Hello,

We sell pool equipment online to owners of backyard pools, many of them vinyl-lined. Most already have a booster pump. We want our own pressure-driven pool cleaner: a wheeled head that runs on the pump's water alone, roams the floor and walls, and collects debris in its own bag. We expect to sell 6,000 a year.

The pump delivers water at 172 to 193 kPa at the cleaner, up to 55 litres a minute. It comes through our 10 m floating hose, soft PVC, 16 mm bore and 23 mm outside. We provide the hose, floats and strained wall fitting, but please include the last metre.

The cleaner must climb a wall, and get itself out of a corner within four minutes. It should take leaves up to 50 mm across whole, hold at least 6 litres, and keep its catch when the pump stops. Dust too fine for the bag should be stirred up for the pool's filter. It lives in sun and chlorinated water, and must not mark a liner. Owners lift it out by hand, so 3.5 kg dry is the limit.

It travels by parcel in a carton of 650 x 600 x 250 mm, which must survive a 1 m drop. Broken projections and worn wheels cause most of our returns. The bag must come off without tools, and an owner should be able to change any wheel with ordinary hand tools.

Our aim is US$60 a set ex works, without tooling.

We assume you have the usual suppliers: foundries, sheet-metal and wire shops, turning and milling, plastics, rubber and foam moulders, 3D printing, sewing, and stockists of seals, bearings and fasteners.

Regards,
Product manager

## Design

**What the brief asks of the water**

There is no motor, so one supply must push, lift debris, reverse and stir. The load cases are:
- 193 kPa inside the head, and an estimated 267 kPa while the valve changes over;
- a climb with the wheels on a vertical wall;
- the dry cleaner set down on one wheel, 2.89 kg x 9.81 = 28 N;
- the carton's drop.

**1. Jets push, and the wheels run free**

A turbine geared to the wheels would rely on grip. Flooded, the head weighs an estimated 2.6 N. At a friction of 0.5 that gives 1.3 N on the floor, and nothing on a wall. I use a 5.6 mm pusher jet instead, aimed aft and 19 degrees upward. Its average thrust is estimated at 4.4 N: 4.2 N along the travel and 1.4 N pressing the wheels to the surface. Head and tail together need 2.6 + 0.8 = 3.4 N to climb. The nozzle can be set 15 degrees to either side.

**2. Weight low, float high**

A foam float fills the skirt's roof, and 260 g of brass hangs below it, so the head rights itself. A 7 mm slot in the throat wall lets the shell's air out.

**3. A water-driven timer gets it out of corners**

A propeller in the inlet turns a valve through four meshes of 10 to 60 teeth: 6^4 = 1,296 to 1. At an estimated 360 rpm a cycle lasts 216 s, with 180 s ahead and 36 s on two 4 mm reversing jets.
- Three such meshes give 216 to 1, and the cleaner would reverse after 30 s.
- Three larger meshes for the same ratio need wheels of about 109 teeth. At module 0.8 that is 87 mm across, on pins 48 mm apart, which a 96.6 mm chamber cannot hold.

Four identical gears on two pins fit, and need one mould. The lowest gear is also the valve disc. Valve friction is estimated at 0.15 N m, or 0.12 N mm at the propeller, against some 2 N mm available. The difference has to cover the losses in the train.

**4. The gear chamber is a pressure vessel**

At 193 kPa the water bears on the 96.6 mm bore with 1,410 N, or 202 N for each of seven screws. At 267 kPa that becomes 1,960 N, or 280 N a screw. A plain 3 mm deck, clamped at its rim, would see 0.75 x 0.193 x 48.3² / 3² = 38 MPa, close to the strength of ABS. So the deck, its ribs and a welded cover form a box 20 mm deep, which also holds the water channels. Six 20 mm ribs stiffen the chamber's roof.

A face seal would open as the deck sags. The O-ring therefore seals radially: a 3 mm cord in a 2.3 mm gap.

**5. Throat, stand pipe and bag**

A 4.8 mm jet points up the 115 mm throat and draws debris with it. A plain tube into the bag would drop its catch when the pump stops. Here a narrower stand pipe rises inside a cup, and a soft flap shuts its top. Debris sinks past the flap through a gap of about 26 mm and stays in the cup. Lifted 70 degrees, the flap leaves about 65 mm for leaves.

The funnel snaps onto the neck. The bag locks with a 13 degree turn.

**6. A nose that rolls along walls**

A fixed bumper would rub the liner. A 202 mm soft wheel, leaning forward 29 degrees, covers nearly the skirt's 208 mm width and reaches a wall about 54 mm before anything else.

Under it a steel wheel meets coves and steps. A solid one would weigh some 230 g; a ring on a plastic hub takes 51 g of steel. The arm swings 3.5 degrees each way, which sets this wheel 13 to 25 mm off the floor.

**7. Running wheels**

The rear, nose and steel wheels run on 688 bearings with acetal races. A steel sleeve takes the screw's clamp, so the plastic races do not. One hub serves three wheels. The side wheels run on plain stubs, which saves four bearings.

**8. Inlet and hoses**

The feed hose turns on 21 balls. The water's thrust on the 20 mm seal is 0.193 x 314 = 61 N, about 3 N a ball, or 4 N at 267 kPa. A thumb latch releases the hose.

A branch feeds the sweep tail, whose 3 mm jet passes 6 litres a minute and gives 1.4 N. Seven soft rings carry the tail over the floor. There are no cables.

**Making it at 6,000 a year**

- ASA mouldings for the shell, deflector, brackets, arm and funnel, which see the sun. Walls need draft, and cross holes need side cores.
- ABS for the bottom plate and its cover, which are welded ultrasonically. Pin holes are reamed and the splayed reversing jets drilled in one jig.
- Acetal mouldings for gears, propeller, hubs, side wheels, swivel, latch, lock ring, buttons and tail jet. Bearing seats are bored after moulding.
- TPU mouldings for tyres, nose wheel, tail rings and flap.
- PVC mouldings for hose fittings. Their threads are cut after moulding, which avoids unscrewing cores.
- Clear copolyester for the pusher, and PP for the bag ring.
- Moulded foam floats, a die-cut sponge gasket, and a bag of polyester mesh, cut, heat-set and sewn.
- Brass weights sawn from bar, a steel ring turned from hollow bar, and a latch spring wound from stainless wire.
- Bought: hoses, bearings, balls, seals, pins, inserts and stainless screws.

**Assembly**

1. Fit the float, weights, side wheels and deflector to the upturned shell.
2. Weld the cover to the plate, press in the pins, and stack the gears and propeller. Add the O-ring and the pusher.
3. Slide the plate in on its guide posts and drive seven screws.
4. Add the rear wheels, the arm with its steel wheel, then the nose wheel.
5. Fit the adaptor, union nut and disconnect body, then the tail and the feed hose with its joiner.
6. Snap on the funnel and lock the bag.

**Check against the brief**

The model that follows does not yet have the change asked for below to the pressure parts, which holds up its release.

- *Supply:* 18 litres a minute for the throat jet, about 23 for the pusher wide open and 6 for the tail make 47 at 180 kPa, or 49 at 193 kPa, against 55. To be tested.
- *Hose:* length and bore met. The stem's barb fits the 16 mm bore. With its two stretched ends the piece measures 40 + 922 + 40 = 1,002 mm, where one of 0.93 m would fall 70 mm short. A barbed joiner, held by a nut, takes the rest of the hose; the nut for that side is not in the model yet, and must be added, loose in the carton.
- *Wall climbing:* to be tested. The estimated margin is only 0.8 N on the average thrust, and there is none while the pusher's port starts to open or finishes shutting. The climb over a whole run must be worked out, and float added if it falls short.
- *Out of a corner in four minutes:* to be tested. The longest run ahead is about 184 s at 172 kPa, if the propeller keeps its estimated speed.
- *50 mm leaves:* to be tested. The flap leaves 65 mm at 70 degrees, but the flow has to lift it that far.
- *Bag:* to be tested. The room above the stand pipe is π/4 x 146² x 443 mm = 7.4 litres, but the flap must still lift with 6 litres of debris in it.
- *Keeping the catch, and stirring dust:* to be tested.
- *Liner:* to be tested. The steel ring's edges are rounded to 1.5 mm. The side wheels' screws are countersunk, since domed heads would be the widest points, 214 mm across; the brackets' plastic faces are the widest instead, at 212 mm. The 2.6 mm deep heads sink into the 3 mm flanks and leave only about 0.3 mm of wall at the edge of the hole; the drop test must also show that this thin wall does not crack.
- *Sun and chlorine:* to be tested, first on the bottom plate's ABS riser, which stands out behind the shell.
- *Mass:* estimated at 2.89 kg with the metre of feed hose and its joiner, against 3.5 kg; to be weighed.
- *Carton:* met for the head alone. With nose wheel, funnel and feed hose off, the head measures 573 x 212 x 200 mm, against 650 x 600 x 250 mm. A packing layout must still show that the loose parts, hoses and padding fit around it.
- *1 m drop:* to be tested.
- *Broken projections and worn wheels:* not shown. The stubs, rear axle and arm must be worked out for the 28 N on one wheel, and the wheels' life found by a wear run.
- *Bag off without tools:* met, by squeezing the lock ring's tab toward the funnel's lugs, which turns the ring 13 degrees.
- *Wheel changes:* met with a screwdriver and an 8 mm spanner. For a side wheel the deflector comes off first, and a new push-on washer is needed, which must come with the spare. The other spares need their hubs and bearings fitted, since the bearings lock the rear and nose hubs in, and the steel ring is snapped onto its hub.
- *US$60:* not costed. Shared gears and hubs, plain side-wheel bores and threads cut after moulding serve it.

Other open points:
- Pressure rises while the valve changes over, by estimate to 267 kPa, and needs a gauge test. Strength at that peak, which returns every cycle, is missed: the chamber, its screws and the inlet fittings must be worked out and proof-tested for it; whichever falls short must be strengthened, and stiffer ribs may add mass.
- Some 100 cm³ of air between the roof ribs lifts about 1 N until the water takes it up.
- The timer has no slip clutch, and the head no strainer, so both rely on the strained wall fitting. The buyer must be asked for its mesh, to compare with the gears' and valve's clearances.

design.py (build123d, millimetres) builds the pieces and their assembly, and ends with product, the parts list, where each made piece names the folder of its shop programs. Its other words: bodies: what moves as one, the first standing still; joins: how the copies of a body hold; joints: a tree, each at 0 in the pose drawn; stops: copies that meet at the end of a range; couples: gears, screws, belts and cables; rolls: how it runs on the floor; springs: their two ends; order: each copy with the way it comes from, and how far; show: about six seconds of the product at work; along: threaded on before the wire is fixed; limbs: a latch, tab or flap that bends as part of its piece; yearly: how many are made in a year; spec: the ratings, loads, sizes and flows of such a product. Part 1 of 3:

FILE: design.py
"""Jet-driven pressure-side pool cleaner. The nose points to -x, and the throat stands on the z axis."""

from functools import cache
from math import acos, asin, atan2, cos, degrees, hypot, radians, sin, sqrt, tan

from build123d import *


WALL = 3
DRAFT = 0.6  # degrees, on deep ribs, bosses and bores
SLOPE = tan(radians(DRAFT))

# Shell: plans are the corners on the +y side, leans are those of the sides from front to back
SKIRT_Z, SKIRT_TOP, SKIRT_ROUND = 31, 102, 14
FLANK_Y, FLANK_LEAN = 104, 3
SKIRT_PLAN = [(-122, 69), (-60, FLANK_Y), (64, FLANK_Y)]
SKIRT_LEANS = [14, 6, FLANK_LEAN, 3]
STERN_Z, STERN_TOP, STERN_ROUND = 44, 96, 7
STERN_PLAN = [(40, 66), (161, 66), (205, 26)]
STERN_LEANS = [2, 2, 2, 2]
STERN_LIP, STERN_LIP_H = 1.2, 7
THROAT_R, THROAT_Z, NECK_TOP, NECK_BLEND = 57.5, 40, 186, 11
NECK_R = 60.3  # outside, at its top
CATCH_Z, CATCH_W, CATCH_H, CATCH = 177, 10, 7, 0.8
VENT_W = 7
WINDOW = [(-29, 71), (-29, 45), (-6.5, 37), (16, 45), (16, 71)]
FLANK_LUG = [(-38, SKIRT_Z + 1), (-33, 24), (14, 24), (19, SKIRT_Z + 1)]
FORK_GAP, FORK_WALL = 12.6, 2.8  # half the gap and the cheek, at the clamp screw
FORK_PROFILE = [(-86, 101.5), (-86, 60), (-118, SKIRT_Z), (-122.3, SKIRT_Z), (-122.6, 28), (-126, 28), (-127.5, 34), (-183, 71), (-226, 97, 14), (-214, 121, 14)]
CLAMP = (-182, 94)
FORK_SPARE_HOLE = (-203, 104)
FORK_WEB_X, FORK_WEB_Z = -161, (66, 110)

# Float, weights and deflector: flooded, the head weighs 2.6 N, midway between its side and rear wheels; with the tail's 0.8 N, the pusher lifts it up a wall
FLOAT_PLAN = [(-94, 56), (-53, 86), (49, 86)]
FLOAT_Z = 67
BUTTONS = [(-60, -54), (-60, 54)]
BUTTON_D, BUTTON_T = 7.6, 2
WEIGHT_TOP, WEIGHT_H, WEIGHT_HOLE = FLOAT_Z, 22.225, 5.2
WEIGHT_X, WEIGHT_W, WEIGHT_L, WEIGHT_PITCH = 69.5, 12.7, 78, 52
TRIM_WEIGHTS, TRIM_D = [(34, -71), (34, 71)], 17.462
WEIGHT_BOSSES = [(WEIGHT_X, -WEIGHT_PITCH / 2), (WEIGHT_X, WEIGHT_PITCH / 2), *TRIM_WEIGHTS]
DEFLECTOR_T, BELL_R = 2.5, 70

# Timer: four meshes of 10 to 60 teeth give 1296 to 1; at 180 kPa some 360 rpm make 180 s ahead and 36 s astern
MODULE, PINION_TEETH, WHEEL_TEETH, SHIFT, BACKLASH = 0.8, 10, 60, 0.35, 0.14
WHEEL_T, STAGE, END_PLAY, GEAR_BORE = 4, 5.5, 0.15, 3.15
GATE_POCKET_Z, GATE_POCKET_W = 4.8, 2.2
MESH = MODULE * (PINION_TEETH + WHEEL_TEETH) / 2
INLET_X = 164
PROPELLER_PIN, VALVE_PIN = (INLET_X, 0), (124, 0)
IDLER_PIN = ((INLET_X + VALVE_PIN[0]) / 2, sqrt(MESH**2 - ((INLET_X - VALVE_PIN[0]) / 2) ** 2))
PIN_D, PIN_L, PIN_BORE, PIN_DRILL, PIN_REAM = 3, 50, 3.2, 2.8, 2.97
GEAR_PIN_Z, PROPELLER_PIN_Z, POST_BORE, POST_LEAD = 28, 42, 3.45, 0.8
DECK_Z = 40
SEAT_Z = DECK_Z + 0.5
STACK_TOP = SEAT_Z + 4 * STAGE
PROPELLER_Z = SEAT_Z + 3 * STAGE
PIN_SEATS = [(VALVE_PIN, GEAR_PIN_Z), (IDLER_PIN, GEAR_PIN_Z), (PROPELLER_PIN, PROPELLER_PIN_Z)]
BLADES, BLADE_R, BLADE_ANGLE, BLADE_Z = 4, 12.5, 19.5, (14, 30)
BLADE_LEAD = (BLADE_Z[1] - BLADE_Z[0]) / 2 * tan(radians(BLADE_ANGLE))
CHAMBER_X, CHAMBER_R, CHAMBER_WALL, ROOF_RIB_H = 138, 48.3, 2.1, 20
CHAMBER_SPIGOT_R, CHAMBER_CORD, CHAMBER_GROOVE, CHAMBER_LEDGE_Z = 46, 3, 3.7, DECK_Z + 1.6
GUIDES, GUIDE_GAP = [(VALVE_PIN[0], -54), (VALVE_PIN[0], 54)], 9.1
PLATE_SCREW_R, PLATE_SCREW_COUNT, TOWER_D, TOWER_TOP, WELL_D, WELL_BORE, WELL_Z = 56, 7, 8.8, 68, 14, 9.4, 27
WELL_END = 3  # past its screw's axis: each outer well is open outward, between two blunt cheeks
PLATE_SCREWS = [(CHAMBER_X - PLATE_SCREW_R * cos(a), PLATE_SCREW_R * sin(a))
                for a in (radians(360 * k / PLATE_SCREW_COUNT) for k in range(PLATE_SCREW_COUNT))]

# Valve: 300 degrees ahead, then 20 each on the left jet, on both and on the right jet.
# The pusher's port shuts 4 degrees late, so that the propeller is never starved at the change.
AHEAD_TRACK, ASTERN_TRACK = (7.3, 14), (15.5, 21)
AHEAD_PORT, AHEAD_SLOTS = 70, [(-119, -44), (-34, 34), (44, 119)]
ASTERN_PORTS, ASTERN_WINDOW = [(163, 177), (183, 197)], 26
VENTURI_PORT_X, VENTURI_PORT_Y = (95.4, 100), 8.5

# Bottom plate: at 180 kPa the venturi passes 18 litres a minute; the pusher gives 5.7 N with its port wide open, 4.4 N on average
CHANNEL_Z, CHANNEL_WALL, COVER_T = 22, 2.6, 2
DIRECTOR_H, DIRECTOR_W, DIRECTOR_TAPER, DIRECTOR_INSET = 0.5, 1, 38, 0.3
RIB_W, RIM_RIB_R = 2.4, 47.4
VENTURI_D, PUSHER_D, REVERSE_JET_D = 4.8, 5.6, 4
JET_SPLAY, JET_WALL = 30, 4.4  # the reversing jets aim outward, past the skirt and the throat
VENTURI_X, VENTURI_TOP = 42, 60
SIDE_CHANNEL_Y, VALVE_WEB_Y, CROSS_RIBS_X = 43, 8.6, (124, 141, 163)
JET_BLOCK_X, JET_BLOCK_Y, JET_Y, JET_Z = (171, 189), 68, 60, 26
AXLE_X, AXLE_END, AXLE_GUSSET = 225, 69, (52, 50)
RISER_L, RISER_W, RISER_TOP = 28, 38, 54
HOLDER_SCREW_Y, HOLDER_H, NOZZLE_FLANGE = 13.5, 27, 3
ELBOW_BACK, ELBOW_Z, SPOUT_D, SPOUT_L, SPOUT_RISE, NOZZLE_SWING = 3.6, 9.5, 13, 36, 19, 15
SPIGOT_D, ELBOW_BORE, SPOUT_BORE, JET_CAP = 13.6, 9.8, 10.2, 2

# Wheels: all but the side wheels run on two 688 bearings, on a steel sleeve that takes the screw's clamp
BEARING_BORE, BEARING_D, BEARING_W = 8, 16, 5
SLEEVE_BORE, SLEEVE_PROUD, INSERT_D, INSERT_L = 5.2, 0.2, 7, 9.5
HUB_D, HUB_L, HUB_FLANGE_D, HUB_FLANGE_T = 22, 17, 27, 1.5
HUB_BARB, HUB_SEAT_D, HUB_SEAT_L, HUB_BORE = 0.4, BEARING_D - 0.06, BEARING_W + 0.1, 14.2
HUB_STANDOFF = SLEEVE_PROUD + 1
REAR_R, REAR_W = 33, 17
SIDE_X, SIDE_R, SIDE_W, SIDE_Y, STUB_D = -21, 32, 14, 89, 8.3
SIDE_SEAT_Y = FLANK_Y - 0.3  # the countersunk screw heads end here, just inside the leaning flanks
SIDE_THREAD, SIDE_THREAD_END = (4.2, 1.4), SIDE_SEAT_Y - 22.2  # diameter and pitch; it ends just past the screw's point
RETAINER_Y = SIDE_Y - SIDE_W / 2 - 0.3
STUB_END_Y = RETAINER_Y - 3.5
NOSE, NOSE_TILT, NOSE_R = (-278, 93.5), 29, 101
NOSE_HOLES, NOSE_HOLE_D, NOSE_HOLE_R, NOSE_TURN = 12, 29, 80, -82
NOSE_HUB_TOP, NOSE_TOWER_D = 36, 36
NOSE_WINDOW_R, NOSE_WINDOW_W, NOSE_WINDOW_ARC, NOSE_RIB_TURN = 35, 23, 42, 63
STEEL, STEEL_R, STEEL_W, STEEL_ROUND = (-286, 46), 27, 14, 1.5  # 19 mm off the floor
STEEL_HUB_D, STEEL_CHAMFER, STEEL_DEBURR = 48, 0.6, 0.1
STEEL_BORE = STEEL_HUB_D + 0.1
STEEL_SPARE_HOLE = (-277.5, 51)
ARM_INSIDE, ARM_TOP, ARM_SWING = 9.7, -6, 3.5
ARM_PLAY, ARM_PAD_D, ARM_SEAT = 0.25, 26, 0.7

# Inlet: the 16 mm quick disconnect, its branch turned a little to the left
ADAPTOR_D, ADAPTOR_TOP, ADAPTOR_SCREW_Y, ADAPTOR_SEAT_Z = 32, 135, 21, 102
COUPLING_Z, COUPLING_THREAD = (120, 147), (36, 1.5)  # major diameter and pitch
UNION_LIP_Z, UNION_BARB, FINGERS, FINGER_R, SLIT_W, KEY_W = 131, 0.9, 8, 14.3, 2, 5
UNION_FOOT, UNION_SEAL_Z, UNION_BORE = 107, 113, 27.6
BRANCH_TURN, BRANCH_Z, BRANCH_FACE = -15, 158, 19.5
BRANCH_THREAD, BRANCH_PITCH = 13.16, 1.337  # G1/4, ISO 228
BODY_D, BODY_TOP, SOCKET_Z, SOCKET_D = 38, 200, 166.5, 26.3
SOCKET_LEAD_Z, SOCKET_STEP = (177, 178.6), 0.6  # the latch's slot lies in a bore wider than the O-ring
COLLAR_Z, COLLAR_TOP, COLLAR_D, COLLAR_BORE = 169.2, 209, 35, 20.3
BALL_D, BALL_COUNT, BALL_R, BALL_Z, RACE = 3, 21, 10.6, 170.3, 1.52
LATCH_Z, LATCH_T, LATCH_TRAVEL, LATCH_R, LATCH_GROOVE_D = 180, 3, 1.9, 16.6, 24.4
LATCH_MIDDLE, LATCH_TAIL_D, CLIP_X, CLIP_GROOVE_D = LATCH_Z + LATCH_T / 2, 2.5, BODY_D / 2 + 0.2, 1.9
SPRING_Z, SPRING_SEAT, SPRING_L, SPRING_FREE, SPRING_D, SPRING_WIRE = 173, 16, 6.7, 9.7, 5.5, 0.5
SEAL_Z, LIP_SEAL_Z, LIP_SEAL_BORE, LIP_SEAL_D, LIP_SEAL_H = 175.2, 179, 16, 20, 2.3
STEM_TOP, BARB_D, HOSE_Z = 243, 19.2, 210
FEED_D, FEED_BORE = 23, 16
FEED_THREAD, FEED_NUT_L = (25, 2), 28  # major diameter and pitch
FEED_START, FEED_BENDS = 250, [(90, 24), (580, 19.5), (900, 43.7)]  # radius and angle of each bend
JOINER_L, JOINER_BORE, JOINER_GAP = 34, 13.6, 1.5  # from its middle to each mouth, and to the hose's end

# Sweep hose: the tail lies on the floor, as (straight, degrees to the left, length of that bend)
WHIP_D, WHIP_BORE, TAIL_D, TAIL_BORE = 18, 12, 15, 10
WHIP_BARB_D, MENDER_BARB_D, TIP_BARB_D = 14, 12, 11.4
WHIP_THREAD, WHIP_NUT_L = (19, 1.5), 22  # major diameter and pitch
GRIP = 0.3  # how far a sleeve presses into the hose
TAIL_JET_D, TAIL_JET_L = 3, 66
RING_D, RING_W, WAIST_D, SLEEVE_D, SLEEVE_L, CONE_L = 40, 12, 22.8, 25, 58, 22.5
WHIP_CURVE = [(256, -33, 146), (308, -93, 111), (362, -152, 70), (399, -222, 34)]
MENDER, MENDER_HEADING, BARB_L = (391, -301, RING_D / 2), 245, 20
TAIL_LINKS = [(BARB_L + 2, -66, 50), (CONE_L + 2, -17, 60), (SLEEVE_L, -1, 41), (SLEEVE_L, 8, 41), (SLEEVE_L, 32, 35),
              (SLEEVE_L, 69, 35), (SLEEVE_L, 53, 36), (SLEEVE_L, 14, 32), (CONE_L, 0, 0)]

# Funnel and bag
FUNNEL_Z, FUNNEL_TOP, FUNNEL_R, FUNNEL_TOP_R = 161, 257, 75.2, 78.6
STANDPIPE_Z, STANDPIPE_TOP, STANDPIPE_R, STANDPIPE_WALL = 232, 345, 44, 1.8
FLAP_T, FLAP_HINGE, FLAP_HINGE_T, FLAP_LIFT, LEDGE_T = 1.6, (25, 31), 0.7, 70, 2
FLAP_STUDS, FLAP_STUD_D = [(36, -10), (36, 10)], 3.4
PEG_Z, PEG_W, PEG_R = (245, 251), 9, 85
GASKET_R, GASKET_W, GASKET_T, GASKET_SQUEEZE, GASKET_Z = 76.3, 3, 3, 0.9, FUNNEL_TOP - 1.5
BAG_RING_Z, BAG_RING_TOP, BAG_RING_FOOT = GASKET_Z + GASKET_T - GASKET_SQUEEZE, 284, 2.6
DRAINS, DRAIN_D = [(-5, 266.3), (1, 266.3)], 2.6
LOCK_Z, LOCK_TAB_Z, LOCK_TAB_TURN, LOCK_R, LOCK_TURN = (239, 263), 206, 197, 81.5, 13
DETENT_TURN, DETENT_Z, DETENT_R, DETENT_W, TAB_FLEX = LOCK_TAB_TURN + 2.5, (206, 210), 80.9, 1, 2.7
CLOTH, ALLOWANCE, SEAM_TURN = 0.6, 10, 165
BAG_R, BAG_Z, BAG_SEAM_Z, BAG_TOP, BAG_LIP, BAG_DISC_D = 73, 279, 788, 809, 2, 29
HEM_TOP = 302

UP, DOWN, SIDES = (0, 0, 1), (0, 0, -1), (-1, 1)
ON_FLOOR = (Align.CENTER, Align.CENTER, Align.MIN)


# Sketches and forms that several pieces share

def level(z):
    return Plane.XY.offset(z)


def side_plane(y):
    """The plane at y, with x and z as its axes."""
    return Plane.XZ.offset(-y)


def across(angle):
    """The upright plane through the z axis, as seen from that direction."""
    return Plane((0, 0, 0), x_dir=(*polar(1, angle + 90), 0), z_dir=(*polar(1, angle), 0))


def polar(r, angle):
    return r * cos(radians(angle)), r * sin(radians(angle))


def outline(points, plane=Plane.XY):
    """A polygon; a third number rounds that corner."""
    corners = [p[:2] for p in points]
    if sum(a[0] * b[1] - a[1] * b[0] for a, b in zip(corners, corners[1:] + corners[:1])) < 0:
        corners.reverse()
    with BuildSketch(plane) as sketch:
        Polygon(*corners, align=None)
        for x, y, radius in (p for p in points if len(p) == 3):
            fillet(sketch.vertices().sort_by_distance((x, y, 0))[0], radius)
    return sketch.sketch


def section(points, at=(0, 0)):
    """The half section (radius, z) of a round form on the upright axis at that place."""
    return outline(points, Plane((*at, 0), x_dir=(1, 0, 0), z_dir=(0, -1, 0)))


def upright(at):
    return Axis((*at, 0), UP)


def discs(places, d, plane):
    with BuildSketch(plane) as sketch:
        with Locations(*places):
            Circle(d / 2)
    return sketch.sketch


def slab(x0, x1, y0, y1, plane, radius=0):
    corner = (radius,) if radius else ()
    return outline([(x0, y0, *corner), (x1, y0, *corner), (x1, y1, *corner), (x0, y1, *corner)], plane)


def stadium(a, b, width, plane):
    with BuildSketch(plane) as sketch:
        SlotCenterPoint(((a[0] + b[0]) / 2, (a[1] + b[1]) / 2), b, width)
    return sketch.sketch


def sector(radii, angles, plane):
    (r0, r1), (a0, a1) = radii, angles
    with BuildSketch(plane) as sketch:
        with BuildLine():
            ThreePointArc(polar(r0, a0), polar(r0, (a0 + a1) / 2), polar(r0, a1))
            Line(polar(r0, a1), polar(r1, a1))
            ThreePointArc(polar(r1, a1), polar(r1, (a0 + a1) / 2), polar(r1, a0))
            Line(polar(r1, a0), polar(r0, a0))
        make_face()
    return sketch.sketch


def drafted_sector(radii, angles, plane, depth):
    """The two ends of a sector with draft; the wide one lies in the plane."""
    (r0, r1), (a0, a1), less = radii, angles, 1.5 * SLOPE * abs(depth)
    turn = degrees(less / r0)
    return [sector(radii, angles, plane), sector((r0 + less, r1 - less), (a0 + turn, a1 - turn), plane.offset(depth))]


def mirrored(half):
    """A whole plan from its corners on the +y side."""
    return [(p[0], -p[1], *p[2:]) for p in half] + list(half)[::-1]


def leaning(half, leans, rise, inset):
    """A plan after its sides have leant in over rise, and moved in by inset."""
    corners = mirrored(half)
    sides = []
    for a, b, lean in zip(corners[-1:] + corners, corners, [*leans, *leans[-2:0:-1]]):
        length = hypot(b[0] - a[0], b[1] - a[1])
        nx, ny = (b[1] - a[1]) / length, (a[0] - b[0]) / length
        sides.append((nx, ny, nx * a[0] + ny * a[1] - rise * tan(radians(lean)) - inset / cos(radians(lean))))
    return [((c * q - b * r) / (a * q - b * p), (a * r - c * p) / (a * q - b * p))
            for (a, b, c), (p, q, r) in zip(sides, sides[1:] + sides[:1])]


def hood(half, leans, rim, top, radius, inset, below):
    """A box with leaning sides and rounded shoulders; inset gives the room in it, below lengthens it past the rim."""
    with BuildPart() as form:
        loft([outline(leaning(half, leans, z - rim, inset), level(z)) for z in (rim - below, top - inset)], ruled=True)
        fillet([e for e in form.edges() if e.center().Z > rim], radius - inset)
    return form.part


@cache
def skirt(inset=0, below=0):
    return hood(SKIRT_PLAN, SKIRT_LEANS, SKIRT_Z, SKIRT_TOP, SKIRT_ROUND, inset, below)


@cache
def stern(inset=0, below=0):
    return hood(STERN_PLAN, STERN_LEANS, STERN_Z, STERN_TOP, STERN_ROUND, inset, below)


def stern_rim(z):
    return outline([(*p, STERN_ROUND + STERN_LIP) for p in leaning(STERN_PLAN, STERN_LEANS, 0, -STERN_LIP)], level(z))


def neck_r(z):
    return NECK_R + (NECK_TOP - z) * SLOPE


def throat_r(z):
    return THROAT_R + (NECK_TOP - z) * SLOPE


def flank_y(z):
    return FLANK_Y - (z - SKIRT_Z) * tan(radians(FLANK_LEAN))


def fork_gap(z):
    return FORK_GAP + (z - CLAMP[1]) * SLOPE


def fork_outside(z):
    return FORK_GAP + FORK_WALL - (z - CLAMP[1]) * SLOPE


def wedge(half_width, z0, z1):
    """A cross section (y, z) whose half width changes with the height."""
    return outline([(-half_width(z0), z0), (half_width(z0), z0), (half_width(z1), z1), (-half_width(z1), z1)], Plane.YZ)


def boss(at, d, hole, z0, z1, depth, lead=0.4):
    """Half section of a boss that hangs from z1 to z0, with a lead-in to its cored hole."""
    return section([(hole / 2 + lead, z0), (d / 2, z0), (d / 2 + (z1 - z0) * SLOPE, z1), (0, z1), (0, z0 + depth),
                    (hole / 2 - (depth - 1.5 * lead) * SLOPE, z0 + depth), (hole / 2, z0 + 1.5 * lead)], at)


# Shell

@cache
def fork_cheeks():
    with BuildPart() as fork:
        extrude(outline(FORK_PROFILE, Plane.XZ), 20, both=True)
        extrude(wedge(fork_outside, 20, 130), 300, both=True, mode=Mode.INTERSECT)
        extrude(wedge(fork_gap, 20, 130), 300, both=True, mode=Mode.SUBTRACT)
        low, high = FORK_WEB_Z
        extrude(slab(FORK_WEB_X, FORK_WEB_X + 3.2, -FORK_GAP - 1.2, FORK_GAP + 1.2, level(low)), high - low, taper=DRAFT)
        extrude(discs([CLAMP, FORK_SPARE_HOLE], 5.3, Plane.XZ), 20, both=True, mode=Mode.SUBTRACT)
    return fork.part


def flank_lugs():
    """The flanks reach lower where they carry the side wheels."""
    with BuildPart() as lugs:
        extrude(outline(FLANK_LUG, Plane.XZ), FLANK_Y + 5, both=True)
        extrude(wedge(flank_y, 10, 60), 50, both=True, mode=Mode.INTERSECT)
    return lugs.part


def gear_chamber():
    """The chamber's wall with its roof ribs, pin posts and screw bosses."""
    roof, chamber = STERN_TOP - WALL, (CHAMBER_X, 0)
    lip, gain, outside = DECK_Z + 0.2, (roof - DECK_Z) * SLOPE, CHAMBER_R + CHAMBER_WALL
    inside, shoulder = CHAMBER_R - 1.1, CHAMBER_LEDGE_Z + CHAMBER_GROOVE  # the shoulder closes the O-ring's groove
    with BuildPart() as form:
        # The plate's guide posts enter these forks first, and bring the three pins in line with their posts
        for x, y in GUIDES:
            for side in (-1, 1):
                middle = x + side * (GUIDE_GAP / 2 + 1)
                extrude(slab(middle - 1, middle + 1, 0.8 * y, 1.06 * y, level(lip + 2)), roof - lip - 1, taper=-DRAFT)
        extrude(discs([chamber], 2 * outside - 2, level(DECK_Z)), roof, mode=Mode.SUBTRACT)
        revolve(section([(CHAMBER_R + 0.7, lip), (outside, lip), (outside + gain, roof + 1), (inside - gain, roof + 1),
                         (inside, shoulder), (CHAMBER_R - 0.04, shoulder), (CHAMBER_R, lip + 1.4)], chamber), upright(chamber))

        # Deep ribs stiffen the roof; their strength while the valve changes over, when the pressure is highest, must still be worked out and proof-tested
        for y in (-IDLER_PIN[1], 0, IDLER_PIN[1]):
            reach = sqrt((CHAMBER_R + 1) ** 2 - y**2)
            extrude(slab(CHAMBER_X - reach, CHAMBER_X + reach, y - 1, y + 1, level(roof + 1)), -ROOF_RIB_H - 1, taper=DRAFT)
        for x in (VALVE_PIN[0] - 18, VALVE_PIN[0], IDLER_PIN[0]):
            reach = sqrt((CHAMBER_R + 1) ** 2 - (x - CHAMBER_X) ** 2)
            extrude(slab(x - 1, x + 1, -reach, reach, level(roof + 1)), -ROOF_RIB_H - 1, taper=DRAFT)
        for pin in (VALVE_PIN, IDLER_PIN):  # the floors of their holes keep the pins down
            extrude(discs([pin], POST_BORE + 1, level(STACK_TOP)), roof - STACK_TOP, mode=Mode.SUBTRACT)
            revolve(boss(pin, 6.4, POST_BORE, STACK_TOP + 0.3, roof + 1, GEAR_PIN_Z + PIN_L + 0.3 - STACK_TOP, POST_LEAD), upright(pin))
        for x, y in PLATE_SCREWS:
            toward = Plane((CHAMBER_X, 0, roof + 1), x_dir=(x - CHAMBER_X, y, 0), z_dir=UP)
            extrude(slab(CHAMBER_R + 1, PLATE_SCREW_R - 2, -2, 2, toward), TOWER_TOP - roof, taper=DRAFT)
            revolve(boss((x, y), 8, 3.35, TOWER_TOP, roof + 1, roof - TOWER_TOP), upright((x, y)))
    return form.part


@cache
def make_shell():
    roof, skirt_roof = STERN_TOP - WALL, SKIRT_TOP - WALL
    root = neck_r(SKIRT_TOP + NECK_BLEND)
    with BuildPart() as vault:  # the room under the neck's blend
        revolve(section([(0, roof - 2), (root + NECK_BLEND + 3, roof - 2), (root + NECK_BLEND + 2, skirt_roof - 0.6), (root + 6, skirt_roof + 1.4),
                         (root + 2.4, SKIRT_TOP + 0.5), (0, SKIRT_TOP + 0.5)]), Axis.Z)
        extrude(discs(WEIGHT_BOSSES[:2], 10.4, level(roof - 2)), 14, taper=-DRAFT, mode=Mode.SUBTRACT)
    with BuildPart() as shell:
        add(skirt())
        add(stern())
        extrude(stern_rim(STERN_Z), WALL)
        extrude(stern_rim(STERN_Z + WALL), STERN_LIP_H - WALL, taper=3)
        add(fork_cheeks())

        # Neck, blended into the skirt
        revolve(section([(0, roof), (root + NECK_BLEND + 6, roof), (root + NECK_BLEND + 4, SKIRT_TOP - 1, 2), (neck_r(SKIRT_TOP + 2), SKIRT_TOP + 2, NECK_BLEND),
                         (NECK_R, NECK_TOP - 1), (NECK_R - 0.6, NECK_TOP), (0, NECK_TOP)]), Axis.Z)
        add(flank_lugs())

        # Two catches hold the funnel and keep it from turning; their undersides slope, so that a firm pull frees it
        for angle in (0, 180):
            foot = neck_r(CATCH_Z)
            extrude(outline([(foot - 1, CATCH_Z - 1), (foot + CATCH, CATCH_Z + 1), (foot + CATCH, CATCH_Z + 2), (foot - 0.3, CATCH_Z + CATCH_H), (foot - 1, CATCH_Z + CATCH_H)], across(angle)), CATCH_W / 2, both=True)

        # Hollow it from below
        add(skirt(WALL, 10), mode=Mode.SUBTRACT)
        add(stern(WALL, 1), mode=Mode.SUBTRACT)
        extrude(stern_rim(STERN_Z), 20, dir=DOWN, mode=Mode.SUBTRACT)
        add(vault.part, mode=Mode.SUBTRACT)

        # Throat
        foot = throat_r(THROAT_Z) + 1.8
        revolve(section([(0, THROAT_Z), (foot, THROAT_Z), (foot + (SKIRT_TOP + 1 - THROAT_Z) * SLOPE, SKIRT_TOP + 1), (0, SKIRT_TOP + 1)]), Axis.Z)
        revolve(section([(0, THROAT_Z), (throat_r(THROAT_Z), THROAT_Z), (THROAT_R, NECK_TOP), (0, NECK_TOP)]), Axis.Z, mode=Mode.SUBTRACT)

        # A vent runs up the throat's front wall to the highest point under the roof: the shell floods, and the venturi draws off any later air
        extrude(slab(2 - THROAT_R, -root - 2, -VENT_W / 2, VENT_W / 2, level(THROAT_Z)), SKIRT_TOP + 0.5 - THROAT_Z, taper=DRAFT, mode=Mode.SUBTRACT)

        add(gear_chamber())

        # Inlet: propeller duct, spigot for the adaptor, and the spider that holds the propeller's pin
        duct, duct_z = BLADE_R + 1, PROPELLER_Z + BLADE_Z[0] - 3
        revolve(section([(0, duct_z), (duct + 2, duct_z), (duct + 2.4, roof + 1), (11.5, roof + 1), (11.5, STERN_TOP + 2.4), (11, STERN_TOP + 3), (0, STERN_TOP + 3)], PROPELLER_PIN), upright(PROPELLER_PIN))
        revolve(section([(0, duct_z), (duct + 1, duct_z), (duct, duct_z + 2), (duct - 0.3, roof), (9.9, roof), (9.9, STERN_TOP + 3), (0, STERN_TOP + 3)], PROPELLER_PIN), upright(PROPELLER_PIN), mode=Mode.SUBTRACT)
        bleed = Plane((INLET_X, 0, duct_z), x_dir=(*polar(1, -135), 0), z_dir=UP)  # the chamber's air leaves by the inlet
        extrude(slab(duct - 2, duct + 3, -1.3, 1.3, bleed), roof - duct_z, taper=DRAFT, mode=Mode.SUBTRACT)
        for k in range(3):
            extrude(slab(0, 10.5, -1, 1, Plane((INLET_X, 0, roof), x_dir=(*polar(1, 120 * k), 0), z_dir=UP)), WALL)
        post_z = PROPELLER_Z + BLADE_Z[1] + 1.6
        revolve(boss(PROPELLER_PIN, 6.4, POST_BORE, post_z, STERN_TOP, roof - post_z, POST_LEAD), upright(PROPELLER_PIN))
        adaptor_screws = [(INLET_X, -ADAPTOR_SCREW_Y), (INLET_X, ADAPTOR_SCREW_Y)]
        for x, y in adaptor_screws:
            extrude(discs([(x, y)], 7, level(roof + 1)), -14, taper=DRAFT)
            extrude(slab(x - 1.1, x + 1.1, 0.7 * y, y, level(roof + 1)), -13, taper=DRAFT)
        extrude(discs(adaptor_screws, 2.8, level(STERN_TOP)), -13, taper=DRAFT, mode=Mode.SUBTRACT)

        # Bosses for the weights and the deflector's buttons
        for at in WEIGHT_BOSSES + BUTTONS:
            top = roof if at[0] == WEIGHT_X else skirt_roof
            revolve(boss(at, 9.6, 3.85, WEIGHT_TOP, top + 1, top - WEIGHT_TOP - 1), upright(at))
        extrude(discs(WEIGHT_BOSSES[:2], 3.2, level(roof - 1)), 5.5, taper=DRAFT, mode=Mode.SUBTRACT)

        # Windows and axle holes of the side wheels
        for side in (-1, 1):
            out = (0, side, 0)
            extrude(outline(WINDOW, side_plane(side * (FLANK_Y - 8))), 10, dir=out, mode=Mode.SUBTRACT)
            extrude(discs([(SIDE_X, SIDE_R)], 4.5, side_plane(side * (FLANK_Y - 8))), 10, dir=out, mode=Mode.SUBTRACT)
            # Countersunk, so that no screw head can rub the liner
            loft([discs([(SIDE_X, SIDE_R)], d, side_plane(side * (SIDE_SEAT_Y + y))) for d, y in ((4.2, -2.6), (11, 0.8))], mode=Mode.SUBTRACT)
    return shell.part


def make_float():
    """Closed-cell foam under the skirt's roof."""
    height = SKIRT_TOP - WALL - FLOAT_Z
    with BuildPart() as foam:
        extrude(outline([(*p, 8) for p in mirrored(FLOAT_PLAN)], level(FLOAT_Z)), height, taper=2)
        fillet(foam.edges().group_by(Axis.Z)[-1], 4)
        extrude(discs([(0, 0)], 2 * neck_r(SKIRT_TOP) + 6, level(FLOAT_Z + height)), -height, taper=1.5, mode=Mode.SUBTRACT)
        extrude(slab(0, 70, -47, 47, level(FLOAT_Z + height)), -height, taper=1.5, mode=Mode.SUBTRACT)
        extrude(discs(TRIM_WEIGHTS, 12, level(FLOAT_Z + height)), -height, taper=1.5, mode=Mode.SUBTRACT)
        extrude(discs(BUTTONS, 13, level(FLOAT_Z + height)), -height, taper=1.5, mode=Mode.SUBTRACT)
    return foam.part


def deflector_notch():
    """The venturi channel passes here."""
    with BuildPart() as notch:
        extrude(slab(0, BELL_R + 5, -20, 20, level(SKIRT_Z - DEFLECTOR_T)), 15, taper=1)
    return notch.part


def make_deflector():
    """Closes the skirt from below, and leads the water into the throat by a bell mouth."""
    low, mouth = SKIRT_Z - DEFLECTOR_T, throat_r(THROAT_Z)
    plan = [(*SKIRT_PLAN[0], SKIRT_ROUND), (-65, 101, 3), (-60, 72, 3), (17, 72, 3), (17, 95, 3), (58, 95, 6)]
    with BuildPart() as deflector:
        extrude(outline(mirrored(plan), level(low)), DEFLECTOR_T)
        revolve(section([(0, low), (BELL_R + 1.5, low), (BELL_R + 1.4, SKIRT_Z - 0.4), (mouth + 4.6, SKIRT_Z + 2.2, 5), (mouth + 2.4, THROAT_Z), (0, THROAT_Z)]), Axis.Z)
        revolve(section([(0, low), (BELL_R - 1, low), (mouth + 2.4, low + 2.6, 7), (mouth, THROAT_Z), (0, THROAT_Z)]), Axis.Z, mode=Mode.SUBTRACT)
        add(deflector_notch(), mode=Mode.SUBTRACT)

        # Towers that carry the float and take the buttons
        extrude(discs(BUTTONS, 19, level(SKIRT_Z)), FLOAT_Z - SKIRT_Z, taper=1)
        extrude(discs(BUTTONS, 14.6, level(low)), FLOAT_Z - SKIRT_Z, taper=1, mode=Mode.SUBTRACT)
        extrude(discs(BUTTONS, BUTTON_D + 0.4, level(FLOAT_Z)), -DEFLECTOR_T, mode=Mode.SUBTRACT)
    return deflector.part


def make_button():
    """A flanged bush under each screw of the deflector."""
    with BuildPart() as button:
        revolve(section([(WEIGHT_HOLE / 2, -BUTTON_T), (5.8, -BUTTON_T), (5.8, 0), (BUTTON_D / 2, 0), (BUTTON_D / 2, DEFLECTOR_T - 0.6), (BUTTON_D / 2 - 0.4, DEFLECTOR_T - 0.2),
                         (WEIGHT_HOLE / 2, DEFLECTOR_T - 0.2)]), Axis.Z)
    return button.part


def make_large_weight():
    with BuildPart() as weight:
        Box(WEIGHT_W, WEIGHT_L, WEIGHT_H, align=ON_FLOOR)
        with GridLocations(0, WEIGHT_PITCH, 1, 2):
            Hole(WEIGHT_HOLE / 2)
    return weight.part


def make_small_weight():
    with BuildPart() as weight:
        Cylinder(TRIM_D / 2, WEIGHT_H, align=ON_FLOOR)
        Hole(WEIGHT_HOLE / 2)
    return weight.part


# Side wheels

def flank_plane(depth):
    """The left flank's face, or one so far inside it, with x and the height as its axes."""
    return Plane((0, -flank_y(0) + depth / cos(radians(FLANK_LEAN)), 0), x_dir=(1, 0, 0), z_dir=(0, -cos(radians(FLANK_LEAN)), sin(radians(FLANK_LEAN))))


def bracket_face(inset, depth):
    """The five-sided face that shows through the flank."""
    with BuildSketch() as face:
        add(outline(WINDOW))
        offset(amount=-inset, kind=Kind.INTERSECTION)
    return face.sketch.moved(flank_plane(depth).location)


def make_left_bracket(threaded=True):
    inward, axle = (0, 1, 0), [(SIDE_X, SIDE_R)]
    with BuildPart() as bracket:
        extrude(outline([(-33, 75, 3), (-33, 25.5, 3), (-12, 25.5, 3), (20, 40, 3), (20, 75, 3)], flank_plane(WALL)), 2.2, dir=inward)
        extrude(bracket_face(0.2, WALL), WALL + 1.6, taper=FLANK_LEAN + 1)
        extrude(slab(-18, 5, 45, 63, flank_plane(-1.6), 2), 1.2, taper=FLANK_LEAN + 1)
        extrude(bracket_face(2.4, WALL + 2.2), WALL + 1.8, taper=FLANK_LEAN + 1, mode=Mode.SUBTRACT)

        # Stub axle with its shoulder; the screw that holds the bracket cuts into it
        shoulder = SIDE_Y + SIDE_W / 2 + 0.3
        extrude(discs(axle, 12, side_plane(-shoulder - 3.2)), -3.2, taper=2)
        extrude(discs(axle, STUB_D, side_plane(-shoulder)), STUB_END_Y - shoulder, taper=DRAFT)
        chamfer(bracket.faces().sort_by(Axis.Y)[-1].edges(), 0.4)
        extrude(discs(axle, 3.5, side_plane(WALL - FLANK_Y - 1)), FLANK_Y - STUB_END_Y, dir=inward, taper=DRAFT, mode=Mode.SUBTRACT)
        if threaded:  # the screw forms its thread in the moulded hole
            extrude(discs(axle, SIDE_THREAD[0], side_plane(WALL - FLANK_Y - 1)), FLANK_Y - WALL + 1 - SIDE_THREAD_END, dir=inward, mode=Mode.SUBTRACT)
    return bracket.part


def make_right_bracket(threaded=True):
    left = make_left_bracket(threaded)
    with BuildPart() as bracket:
        mirror(left, about=Plane.XZ)
    return bracket.part


def make_side_wheel():
    """Its bore has the stub's taper, with the wide end outward."""
    half, bore = SIDE_W / 2, STUB_D / 2 + 0.15
    narrow = bore - SIDE_W * SLOPE
    upper = [(6.6, half), (6.9, 1.4, 0.8), (SIDE_R - 4.6, 1.4, 0.8), (SIDE_R - 4.3, half - 0.5), (SIDE_R - 1, half - 0.5, 3)]
    with BuildPart() as wheel:
        revolve(section([(narrow, 0.4 - half), (narrow + 0.4, -half), *mirrored(upper)[:len(upper)], (SIDE_R, 0), *upper[::-1], (bore + 0.4, half), (bore, half - 0.4)]), Axis.Z)
    return wheel.part


# Bottom plate and timer

def channels(grow, z):
    """Plans of the venturi, pusher and reversing channels, each grown by so much."""
    plane, bend = level(z), VALVE_PIN[0] - 17
    plans = [stadium((VENTURI_X, 0), (bend - 11.6, 0), 9 + 2 * grow, plane),
             discs(PLATE_SCREWS[:1], 26 + 2 * grow, plane),
             slab(VALVE_PIN[0] + 12, AXLE_X, -5 - grow, 5 + grow, plane),
             slab(AXLE_X - RISER_L / 2 + CHANNEL_WALL - grow, AXLE_X + RISER_L / 2 - CHANNEL_WALL + grow,
                  CHANNEL_WALL - RISER_W / 2 - grow, RISER_W / 2 - CHANNEL_WALL + grow, plane, 2 + grow),
             slab(VALVE_PIN[0] + 5.6 - grow, VALVE_PIN[0] + 16 + grow, -VALVE_WEB_Y - grow, VALVE_WEB_Y + grow, plane),
             slab(VENTURI_PORT_X[0] - 6, VENTURI_PORT_X[1] + 0.8 + grow, -VENTURI_PORT_Y - 0.6 - grow, VENTURI_PORT_Y + 0.6 + grow, plane)]
    for s in (-1, 1):
        plans += [slab(bend - 4.3 - grow, bend + 4.3 + grow, s * (0.8 - grow), s * 19, plane),
                  stadium((bend, s * 18), (bend + 22, s * SIDE_CHANNEL_Y), 9 + 2 * grow, plane),
                  slab(bend + 22, JET_BLOCK_X[0] + 9, s * (SIDE_CHANNEL_Y - 4 - grow), s * (SIDE_CHANNEL_Y + 4 + grow), plane),
                  slab(JET_BLOCK_X[0] + JET_WALL - grow, JET_BLOCK_X[1] - CHANNEL_WALL + grow,
                       s * (SIDE_CHANNEL_Y - 5 - grow), s * (JET_BLOCK_Y - CHANNEL_WALL + grow), plane, 1 + grow)]
    return plans


def ribs(width, z):
    """Plans of the ribs between the channels."""
    plane, plans = level(z), []
    for s in (-1, 1):
        web = s * (VALVE_WEB_Y + CHANNEL_WALL / 2)
        plans.append(slab(VALVE_PIN[0] - 12, VALVE_PIN[0] + 4, web - width / 2, web + width / 2, plane))
        for x in CROSS_RIBS_X:
            inner, outer = (VALVE_WEB_Y + 1, 36) if x == VALVE_PIN[0] else (0, SIDE_CHANNEL_Y)
            plans.append(slab(x - width / 2, x + width / 2, s * inner, s * outer, plane))
    return plans


def ridge(at, r, z, height):
    """An energy director that runs in a circle, and rises from z."""
    tip = DIRECTOR_W / 2 - abs(height) * tan(radians(DIRECTOR_TAPER))
    return section([(r - DIRECTOR_W / 2, z), (r + DIRECTOR_W / 2, z), (r + tip, z + height), (r - tip, z + height)], at)


def reversing_jet(side):
    """Its mouth, with z along the jet."""
    return Plane((JET_BLOCK_X[0], side * JET_Y, JET_Z), x_dir=UP, z_dir=(*polar(1, 180 - side * JET_SPLAY), 0))


@cache
def make_bottom_plate(drilled=True):
    under, chamber, riser = DECK_Z - WALL, (CHAMBER_X, 0), (AXLE_X, 0)
    valve = Plane((*VALVE_PIN, SEAT_Z))
    with BuildPart() as plate:
        extrude(discs([chamber], 2 * PLATE_SCREW_R + 10, level(under)), WALL)
        for plan in channels(CHANNEL_WALL, DECK_Z):
            extrude(plan, CHANNEL_Z - DECK_Z, taper=DRAFT)

        # The water bears on the deck with 1410 N. Deck, ribs and welded cover form a box 20 deep, and deep wells lead its load into the screws
        for plan in ribs(RIB_W, DECK_Z):
            extrude(plan, DECK_Z - CHANNEL_Z, dir=DOWN, taper=DRAFT)
        half = RIB_W / 2
        revolve(section([(RIM_RIB_R - half, CHANNEL_Z), (RIM_RIB_R + half, CHANNEL_Z), (RIM_RIB_R + half + 0.2, under), (RIM_RIB_R - half - 0.2, under)], chamber), upright(chamber))
        for x, y in PLATE_SCREWS[1:]:
            toward = Plane((CHAMBER_X, 0, under), x_dir=(x - CHAMBER_X, y, 0), z_dir=UP)
            extrude(slab(RIM_RIB_R - 1, PLATE_SCREW_R + WELL_END, -WELL_D / 2, WELL_D / 2, toward, 1.5), WELL_Z - under, taper=DRAFT)
        for s in (-1, 1):  # the jet blocks' thick front walls aim the jets
            extrude(slab(JET_BLOCK_X[0], JET_BLOCK_X[0] + JET_WALL + 1, s * SIDE_CHANNEL_Y, s * (JET_BLOCK_Y - 0.6), level(DECK_Z), 1.5), DECK_Z - CHANNEL_Z, dir=DOWN, taper=DRAFT)

        # Rear axle, and the riser for the pusher
        extrude(outline([(AXLE_X - 6.2, DECK_Z), (AXLE_X - 6, REAR_R - 6, 5.8), (AXLE_X + 6, REAR_R - 6, 5.8), (AXLE_X + 6.2, DECK_Z)], Plane.XZ), AXLE_END, both=True)
        reach, top = AXLE_GUSSET
        with BuildPart():  # gussets from the riser out along the axle
            extrude(slab(AXLE_X - 1.4, AXLE_X + 1.4, -reach, reach, level(DECK_Z)), top - DECK_Z, taper=DRAFT)
            extrude(outline([(-reach, DECK_Z), (reach, DECK_Z), (RISER_W / 2 - 1, top), (1 - RISER_W / 2, top)], Plane.YZ.offset(AXLE_X)), 2, both=True, mode=Mode.INTERSECT)
        extrude(channels(CHANNEL_WALL, DECK_Z)[3], RISER_TOP - DECK_Z, taper=DRAFT)
        for k, plan in enumerate(channels(0, CHANNEL_Z)):
            extrude(plan, (RISER_TOP - 3.6 if k == 3 else under) - CHANNEL_Z, taper=DRAFT, mode=Mode.SUBTRACT)
        holder_screws = [(AXLE_X, -HOLDER_SCREW_Y), (AXLE_X, HOLDER_SCREW_Y)]
        extrude(discs(holder_screws, 7.4, level(RISER_TOP - 1)), -14, taper=DRAFT)
        extrude(discs(holder_screws, 2.8, level(RISER_TOP)), -13, taper=DRAFT, mode=Mode.SUBTRACT)
        socket, gland = SPIGOT_D / 2 + 0.15, SPIGOT_D / 2 + 2.7
        revolve(section([(0, RISER_TOP - 4), (socket, RISER_TOP - 4), (socket, RISER_TOP - 1.7), (gland, RISER_TOP - 1.7), (gland, RISER_TOP), (0, RISER_TOP)], riser), upright(riser), mode=Mode.SUBTRACT)
        for s in (-1, 1):
            end = side_plane(s * AXLE_END)
            loft([discs([(AXLE_X, REAR_R)], d, side_plane(s * y)) for d, y in ((5.8, AXLE_END - INSERT_L), (4.9, RISER_W / 2))], mode=Mode.SUBTRACT)
            extrude(discs([(AXLE_X, REAR_R)], INSERT_D, end), INSERT_L, dir=(0, -s, 0), mode=Mode.SUBTRACT)

        # Venturi and reversing jets
        venturi = (VENTURI_X, 0)
        revolve(section([(0, DECK_Z), (6.4, DECK_Z), (VENTURI_D / 2 + 1.8, VENTURI_TOP), (0, VENTURI_TOP)], venturi), upright(venturi))
        revolve(section([(0, under - 1), (4.2, under - 1), (VENTURI_D / 2, VENTURI_TOP - 2), (VENTURI_D / 2, VENTURI_TOP), (0, VENTURI_TOP)], venturi), upright(venturi), mode=Mode.SUBTRACT)
        for s in SIDES if drilled else ():
            extrude(discs([(0, 0)], REVERSE_JET_D, reversing_jet(s).offset(2)), -JET_WALL - 5, mode=Mode.SUBTRACT)

        # The O-ring is stretched on a spigot and seals radially in the shell's wall, whatever the deck sags
        spigot, top = CHAMBER_SPIGOT_R, SEAT_Z + STAGE - 0.5
        revolve(section([(spigot - 2.4, DECK_Z), (CHAMBER_R - 0.1, DECK_Z), (CHAMBER_R - 0.15, CHAMBER_LEDGE_Z), (spigot + 0.02, CHAMBER_LEDGE_Z), (spigot - 0.02, top - 0.5),
                         (spigot - 0.5, top), (spigot - 2.3, top)], chamber), upright(chamber))

        # Screw towers and guide posts; the front screw stands in an island in the venturi channel
        extrude(discs(PLATE_SCREWS, TOWER_D, level(DECK_Z)), TOWER_TOP - DECK_Z, taper=DRAFT)
        for at in GUIDES:
            revolve(section([(0, DECK_Z), (TOWER_D / 2, DECK_Z), (TOWER_D / 2 - 0.25, TOWER_TOP - 2), (TOWER_D / 2 - 1.3, TOWER_TOP), (0, TOWER_TOP)], at), upright(at))
        extrude(discs(PLATE_SCREWS[:1], WELL_D, level(under)), CHANNEL_Z - under, taper=DRAFT)
        extrude(discs(PLATE_SCREWS, WELL_BORE, level(CHANNEL_Z)), under - CHANNEL_Z, taper=DRAFT, mode=Mode.SUBTRACT)
        extrude(discs(PLATE_SCREWS + GUIDES, 5.1, level(under)), TOWER_TOP - under, taper=DRAFT, mode=Mode.SUBTRACT)

        # Valve seat with its ports, the well for the valve's idle pinion, and the pin bosses
        extrude(discs([VALVE_PIN], 2 * ASTERN_TRACK[1] + 3, level(DECK_Z)), SEAT_Z - DECK_Z)
        extrude(discs([IDLER_PIN], 7, level(DECK_Z)), SEAT_Z - DECK_Z)
        extrude(discs([VALVE_PIN], 14.2, level(under)), 0.9 - STAGE, taper=DRAFT)
        extrude(discs([VALVE_PIN, IDLER_PIN], 7.4, level(under)), GEAR_PIN_Z - 3.5 - under, taper=DRAFT)
        extrude(discs([PROPELLER_PIN], 6.2, level(DECK_Z)), PROPELLER_Z - DECK_Z, taper=DRAFT)
        extrude(discs([VALVE_PIN], 11.2, level(SEAT_Z)), -STAGE - 0.3, taper=DRAFT, mode=Mode.SUBTRACT)
        for at, z in PIN_SEATS:
            reamed = [(0, z - 0.5 - 0.3 * PIN_DRILL), (PIN_DRILL / 2, z - 0.5), (PIN_DRILL / 2, z), (PIN_REAM / 2, z), (PIN_REAM / 2, z + 16)]
            cored = [(0, z), (1.1, z), (1.3, z + 16)]
            revolve(section([*(reamed if drilled else cored), (0, z + 16)], at), upright(at), mode=Mode.SUBTRACT)
        for radii, angles in [(AHEAD_TRACK, (-AHEAD_PORT / 2, AHEAD_PORT / 2)), *((ASTERN_TRACK, port) for port in ASTERN_PORTS)]:
            loft(drafted_sector(radii, angles, valve, under - SEAT_Z), ruled=True, mode=Mode.SUBTRACT)
        extrude(slab(*VENTURI_PORT_X, -VENTURI_PORT_Y, VENTURI_PORT_Y, level(under), 1.2), WALL, mode=Mode.SUBTRACT)
    return plate.part


def make_channel_cover():
    """Welded under the channels and ribs by an energy director along every wall; its low pads locate it."""
    face, chamber, island = CHANNEL_Z - DIRECTOR_H, (CHAMBER_X, 0), PLATE_SCREWS[0]
    with BuildPart() as cover:
        for plan in channels(DIRECTOR_INSET + DIRECTOR_W, face) + ribs(DIRECTOR_W, face):
            extrude(plan, DIRECTOR_H, dir=UP, taper=DIRECTOR_TAPER)
        revolve(ridge(chamber, RIM_RIB_R, face, DIRECTOR_H), upright(chamber))
        for plan in channels(DIRECTOR_INSET + DIRECTOR_H * tan(radians(DIRECTOR_TAPER)), CHANNEL_Z):
            extrude(plan, DIRECTOR_H, dir=DOWN, taper=DIRECTOR_TAPER, mode=Mode.SUBTRACT)
        for plan in channels(CHANNEL_WALL - 0.2, face) + [discs([chamber], 2 * RIM_RIB_R + RIB_W, level(face))]:
            extrude(plan, COVER_T, dir=DOWN)
        for plan in channels(-0.2, face):
            extrude(plan, DIRECTOR_H + 0.6)
        extrude(discs([island], WELL_D + 0.2, level(face)), 2, mode=Mode.SUBTRACT)
        revolve(ridge(island, (WELL_D + WELL_BORE) / 4, face, DIRECTOR_H), upright(island))
        extrude(discs([island], WELL_BORE, level(face)), -COVER_T, mode=Mode.SUBTRACT)
    return cover.part


@cache
def teeth(count, shift, z):
    """Involute teeth of 20 degrees, the first on the x axis."""
    pressure = radians(20)
    pitch = MODULE * count / 2
    base, root, tip = pitch * cos(pressure), pitch + MODULE * (shift - 1.25), pitch + MODULE * (shift + 0.92)
    thickness = MODULE * (radians(90) + 2 * shift * tan(pressure)) - BACKLASH / 2

    def half_angle(r):
        roll = acos(min(base / r, 1))
        return degrees(thickness / (2 * pitch) + tan(pressure) - pressure - tan(roll) + roll)

    start = max(base, root)
    flank = [start, (start + tip) / 2, tip]
    gap = [start, root] if root < start else [root]
    with BuildLine() as tooth:
        ThreePointArc([polar(r, -half_angle(r)) for r in flank])
        Line(polar(tip, -half_angle(tip)), polar(tip, half_angle(tip)))
        ThreePointArc([polar(r, half_angle(r)) for r in flank[::-1]])
        Polyline([polar(r, half_angle(r)) for r in gap] + [polar(r, 360 / count - half_angle(r)) for r in gap[::-1]])
    return Face(Wire([Location((0, 0, z), (0, 0, 360 * k / count)) * edge for k in range(count) for edge in tooth.edges()]))

def make_gear():
    """Wheel and pinion in one. All four have the valve holes, and the lowest uses them."""
    with BuildPart() as gear:
        extrude(teeth(WHEEL_TEETH, -SHIFT, 0), WHEEL_T, dir=UP)
        extrude(teeth(PINION_TEETH, SHIFT, 0), STAGE, dir=DOWN)
        extrude(discs([(0, 0)], 6, level(WHEEL_T)), STAGE - WHEEL_T - END_PLAY)
        # The gate's vestige stays in this pocket, under the hub's thrust face
        extrude(slab(0, 4, -GATE_POCKET_W / 2, GATE_POCKET_W / 2, level(GATE_POCKET_Z)), STAGE - GATE_POCKET_Z, mode=Mode.SUBTRACT)
        for radii, angles in [(ASTERN_TRACK, (-ASTERN_WINDOW / 2, ASTERN_WINDOW / 2)), *((AHEAD_TRACK, slot) for slot in AHEAD_SLOTS)]:
            loft(drafted_sector(radii, angles, Plane.XY, WHEEL_T), ruled=True, mode=Mode.SUBTRACT)
        waist, mouth = GEAR_BORE / 2, GEAR_BORE / 2 + STAGE * SLOPE
        revolve(section([(0, -STAGE), (mouth, -STAGE), (waist, 0), (mouth, STAGE), (0, STAGE)]), Axis.Z, mode=Mode.SUBTRACT)
    return gear.part


def make_gear_spacer():
    """Fills the pin above the second gear."""
    with BuildPart() as spacer:
        Cylinder(3, STAGE, align=ON_FLOOR)
        Hole(PIN_BORE / 2)
    return spacer.part


def make_propeller():
    """The falling water turns it clockwise, seen from above."""
    (low, high), lead = BLADE_Z, BLADE_LEAD
    with BuildPart() as propeller:
        for k in range(BLADES):
            extrude(outline([(lead - 0.75, low), (lead + 0.75, low), (0.75 - lead, high), (-0.75 - lead, high)], across(360 * k / BLADES)), BLADE_R + 1)
        Cylinder(BLADE_R, high, align=ON_FLOOR, mode=Mode.INTERSECT)
        revolve(section([(0, STAGE), (5.15, STAGE), (5.3, low), (5.15, high), (3, high + 1), (0, high + 1)]), Axis.Z)
        extrude(teeth(PINION_TEETH, SHIFT, 0), STAGE, dir=UP)
        bore = PIN_BORE / 2
        revolve(section([(0, 0), (bore + 2 * STAGE * SLOPE, 0), (bore, 2 * STAGE), (bore + (high - 2 * STAGE) * SLOPE, high + 1), (0, high + 1)]), Axis.Z, mode=Mode.SUBTRACT)
    return propeller.part


# Pusher

# The nozzle is drawn along its two bores, with the spout on x; its seat then leans by the spout's rise
NOZZLE_ON_SEAT = Location((-ELBOW_BACK, 0, ELBOW_Z), (0, -SPOUT_RISE, 0))


def make_pusher_nozzle():
    """A wide elbow: the water is only sped up in the jet at its end."""
    centre, spigot, bore = [(0, 0)], SPIGOT_D / 2, ELBOW_BORE / 2
    with BuildPart() as seat:
        revolve(section([(0, -2.4), (spigot - 0.3, -2.4), (spigot, -2.1), (spigot, -0.2), (11, 0.12), (11, NOZZLE_FLANGE - 0.21), (7.6, NOZZLE_FLANGE + 0.04), (7.3, 4.7), (0, 5.2)]), Axis.Z)
    with BuildPart() as nozzle:
        add(seat.part.moved(NOZZLE_ON_SEAT.inverse()))
        revolve(section([(0, -7.6), (6.4, -7.6), (6.4, 7, 5), (0, 7)]), Axis.Z)
        loft([discs(centre, d, Plane.YZ.offset(x)) for d, x in ((11.8, 0), (SPOUT_D, 8), (SPOUT_D, SPOUT_L))], ruled=True)
        revolve(section([(0, -16), (bore + 0.1, -16), (bore - 0.15, 5.2, 3.4), (0, 5.2)]), Axis.Z, mode=Mode.SUBTRACT)
        extrude(discs(centre, SPOUT_BORE, Plane.YZ.offset(SPOUT_L)), -SPOUT_L, taper=1, mode=Mode.SUBTRACT)
    return nozzle.part


def make_pusher_jet():
    """Welded on the spout's end by the energy director under its cap; its bore narrows to the outlet."""
    r, plug = SPOUT_D / 2, SPOUT_BORE / 2 - 0.05
    with BuildPart() as jet:
        revolve(section([(plug - 1.25, -6), (plug - 0.15, -6), (plug, 0), (r, 0), (r, JET_CAP - 0.8), (r - 0.8, JET_CAP), (PUSHER_D / 2, JET_CAP), (PUSHER_D / 2, 0)]), Axis.Z)
        revolve(ridge((0, 0), (SPOUT_D + SPOUT_BORE) / 4, 0, -DIRECTOR_H), Axis.Z)
    return jet.part


def holder_hood(inset, below):
    half_l, half_w, top = RISER_L / 2 - inset, RISER_W / 2 + 1 - inset, HOLDER_H - inset
    with BuildPart() as form:
        extrude(outline([(-half_l, 0.3 - below), (half_l, 0.3 - below), (half_l - 0.6, top, half_l - 2), (0.6 - half_l, top, half_l - 2)], Plane.XZ), half_w + 1, both=True)
        extrude(wedge(lambda z: half_w - z * 2 * SLOPE, -5, 40), 20, both=True, mode=Mode.INTERSECT)
    return form.part


def holder_notch():
    """The spout meets its edges at the ends of its swing."""
    half = (SPOUT_D / 2 + RISER_L / 2 * sin(radians(NOZZLE_SWING))) / cos(radians(NOZZLE_SWING))
    return outline([(-half - 0.15, 0), (half + 0.15, 0), (half - 0.15, HOLDER_H - 3, 4), (0.15 - half, HOLDER_H - 3, 4)], Plane.YZ.offset(5.6))


def make_pusher_holder():
    """Its two screw wells clamp the nozzle's flange on the riser, and its notch limits the aim."""
    wells = [(0, -HOLDER_SCREW_Y), (0, HOLDER_SCREW_Y)]
    with BuildPart() as holder:
        extrude(discs(wells, 10.6, level(NOZZLE_FLANGE)), HOLDER_H, taper=-DRAFT)
        add(holder_hood(1, 0), mode=Mode.INTERSECT)
        add(holder_hood(0, 0) - holder_hood(2.2, 1))
        extrude(holder_notch(), 10, mode=Mode.SUBTRACT)
        extrude(discs(wells, 7.6, level(HOLDER_H)), NOZZLE_FLANGE + 3 - HOLDER_H, taper=DRAFT, mode=Mode.SUBTRACT)
        extrude(discs(wells, 3.8, Plane.XY), 10, mode=Mode.SUBTRACT)
    return holder.part


# Wheels on bearings: each stands on z = 0 with the hub's flange on top

def bearing_seats(seat_d):
    """The corners of a hub's bore, from the flange's end down."""
    seat, lead = seat_d / 2, HUB_SEAT_D / 2 + 0.3
    return [(lead, HUB_L), (seat, HUB_L - lead + seat), (seat, HUB_L - HUB_SEAT_L), (HUB_BORE / 2, HUB_L - HUB_SEAT_L),
            (HUB_BORE / 2, HUB_SEAT_L), (seat, HUB_SEAT_L), (seat, lead - seat), (lead, 0)]


def make_hub(seat_d=HUB_SEAT_D):
    """Its tyre or wheel lies between the flange and a barb; the bearings, pressed in last, back the barb up."""
    r, flange = HUB_D / 2, HUB_L - HUB_FLANGE_T
    with BuildPart() as hub:
        revolve(section([(r - 0.5, 0), (r + HUB_BARB, 1.2), (r + HUB_BARB, HUB_FLANGE_T - 0.1), (r, HUB_FLANGE_T - 0.05), (r, flange), (HUB_FLANGE_D / 2, flange + 0.2),
                         (HUB_FLANGE_D / 2, HUB_L, 0.5), *bearing_seats(seat_d)]), Axis.Z)
    return hub.part


def make_steel_wheel_hub(seat_d=HUB_SEAT_D):
    """A light disc wheel; the steel ring snaps on between its flange and its barb."""
    r, boss_r, flange, low, high = STEEL_HUB_D / 2, HUB_D / 2 - 0.5, HUB_L - HUB_FLANGE_T, 0.3, HUB_L - 0.3
    web = (HUB_L / 2 - 1.2, HUB_L / 2 + 1.2)
    with BuildPart() as hub:
        revolve(section([(boss_r, 0), (boss_r + 0.2, web[0], 1), (r - 2.2, web[0], 1), (r - 2, low), (r - 0.3, low), (r + HUB_BARB + 0.1, 1.2), (r + HUB_BARB + 0.1, HUB_FLANGE_T - 0.1),
                         (r, HUB_FLANGE_T - 0.05), (r, flange), (r + 1.2, flange + 0.1), (r + 1.2, high), (r - 2, high), (r - 2.2, web[1], 1), (boss_r + 0.2, web[1], 1), (boss_r, HUB_L),
                         *bearing_seats(seat_d)]), Axis.Z)
    return hub.part


def barb_recess(z):
    """The corners of a tyre's bore behind the barb of a hub whose end is at z."""
    r = HUB_D / 2
    return [(r - 0.2, z + HUB_FLANGE_T), (r + HUB_BARB + 0.2, z + HUB_FLANGE_T), (r + HUB_BARB + 0.3, z)]


def make_rear_tyre():
    bore, face, middle = HUB_D / 2 - 0.2, HUB_L - HUB_FLANGE_T, HUB_L / 2 - 0.5
    low, high = middle - REAR_W / 2, middle + REAR_W / 2
    with BuildPart() as tyre:
        revolve(section([(bore + 4.6, 0), (bore + 5, 9.5, 1.5), (REAR_R - 8.4, 9.5, 1.5), (REAR_R - 7.8, low, 1), (REAR_R - 0.4, low, 6), (REAR_R, middle),
                         (REAR_R - 0.4, high, 7.6), (22.6, high, 1), (21.6, face - 1.2), (20.4, face - 1.2), (19.6, face + 0.6), (15, face + 0.6), (14.6, face),
                         (bore, face), *barb_recess(0)]), Axis.Z)
        with Locations((REAR_R - 6, 0, high)):  # wear notch: the tyre is changed when the tread reaches it
            Box(3, 2, 2.4, mode=Mode.SUBTRACT)
    return tyre.part
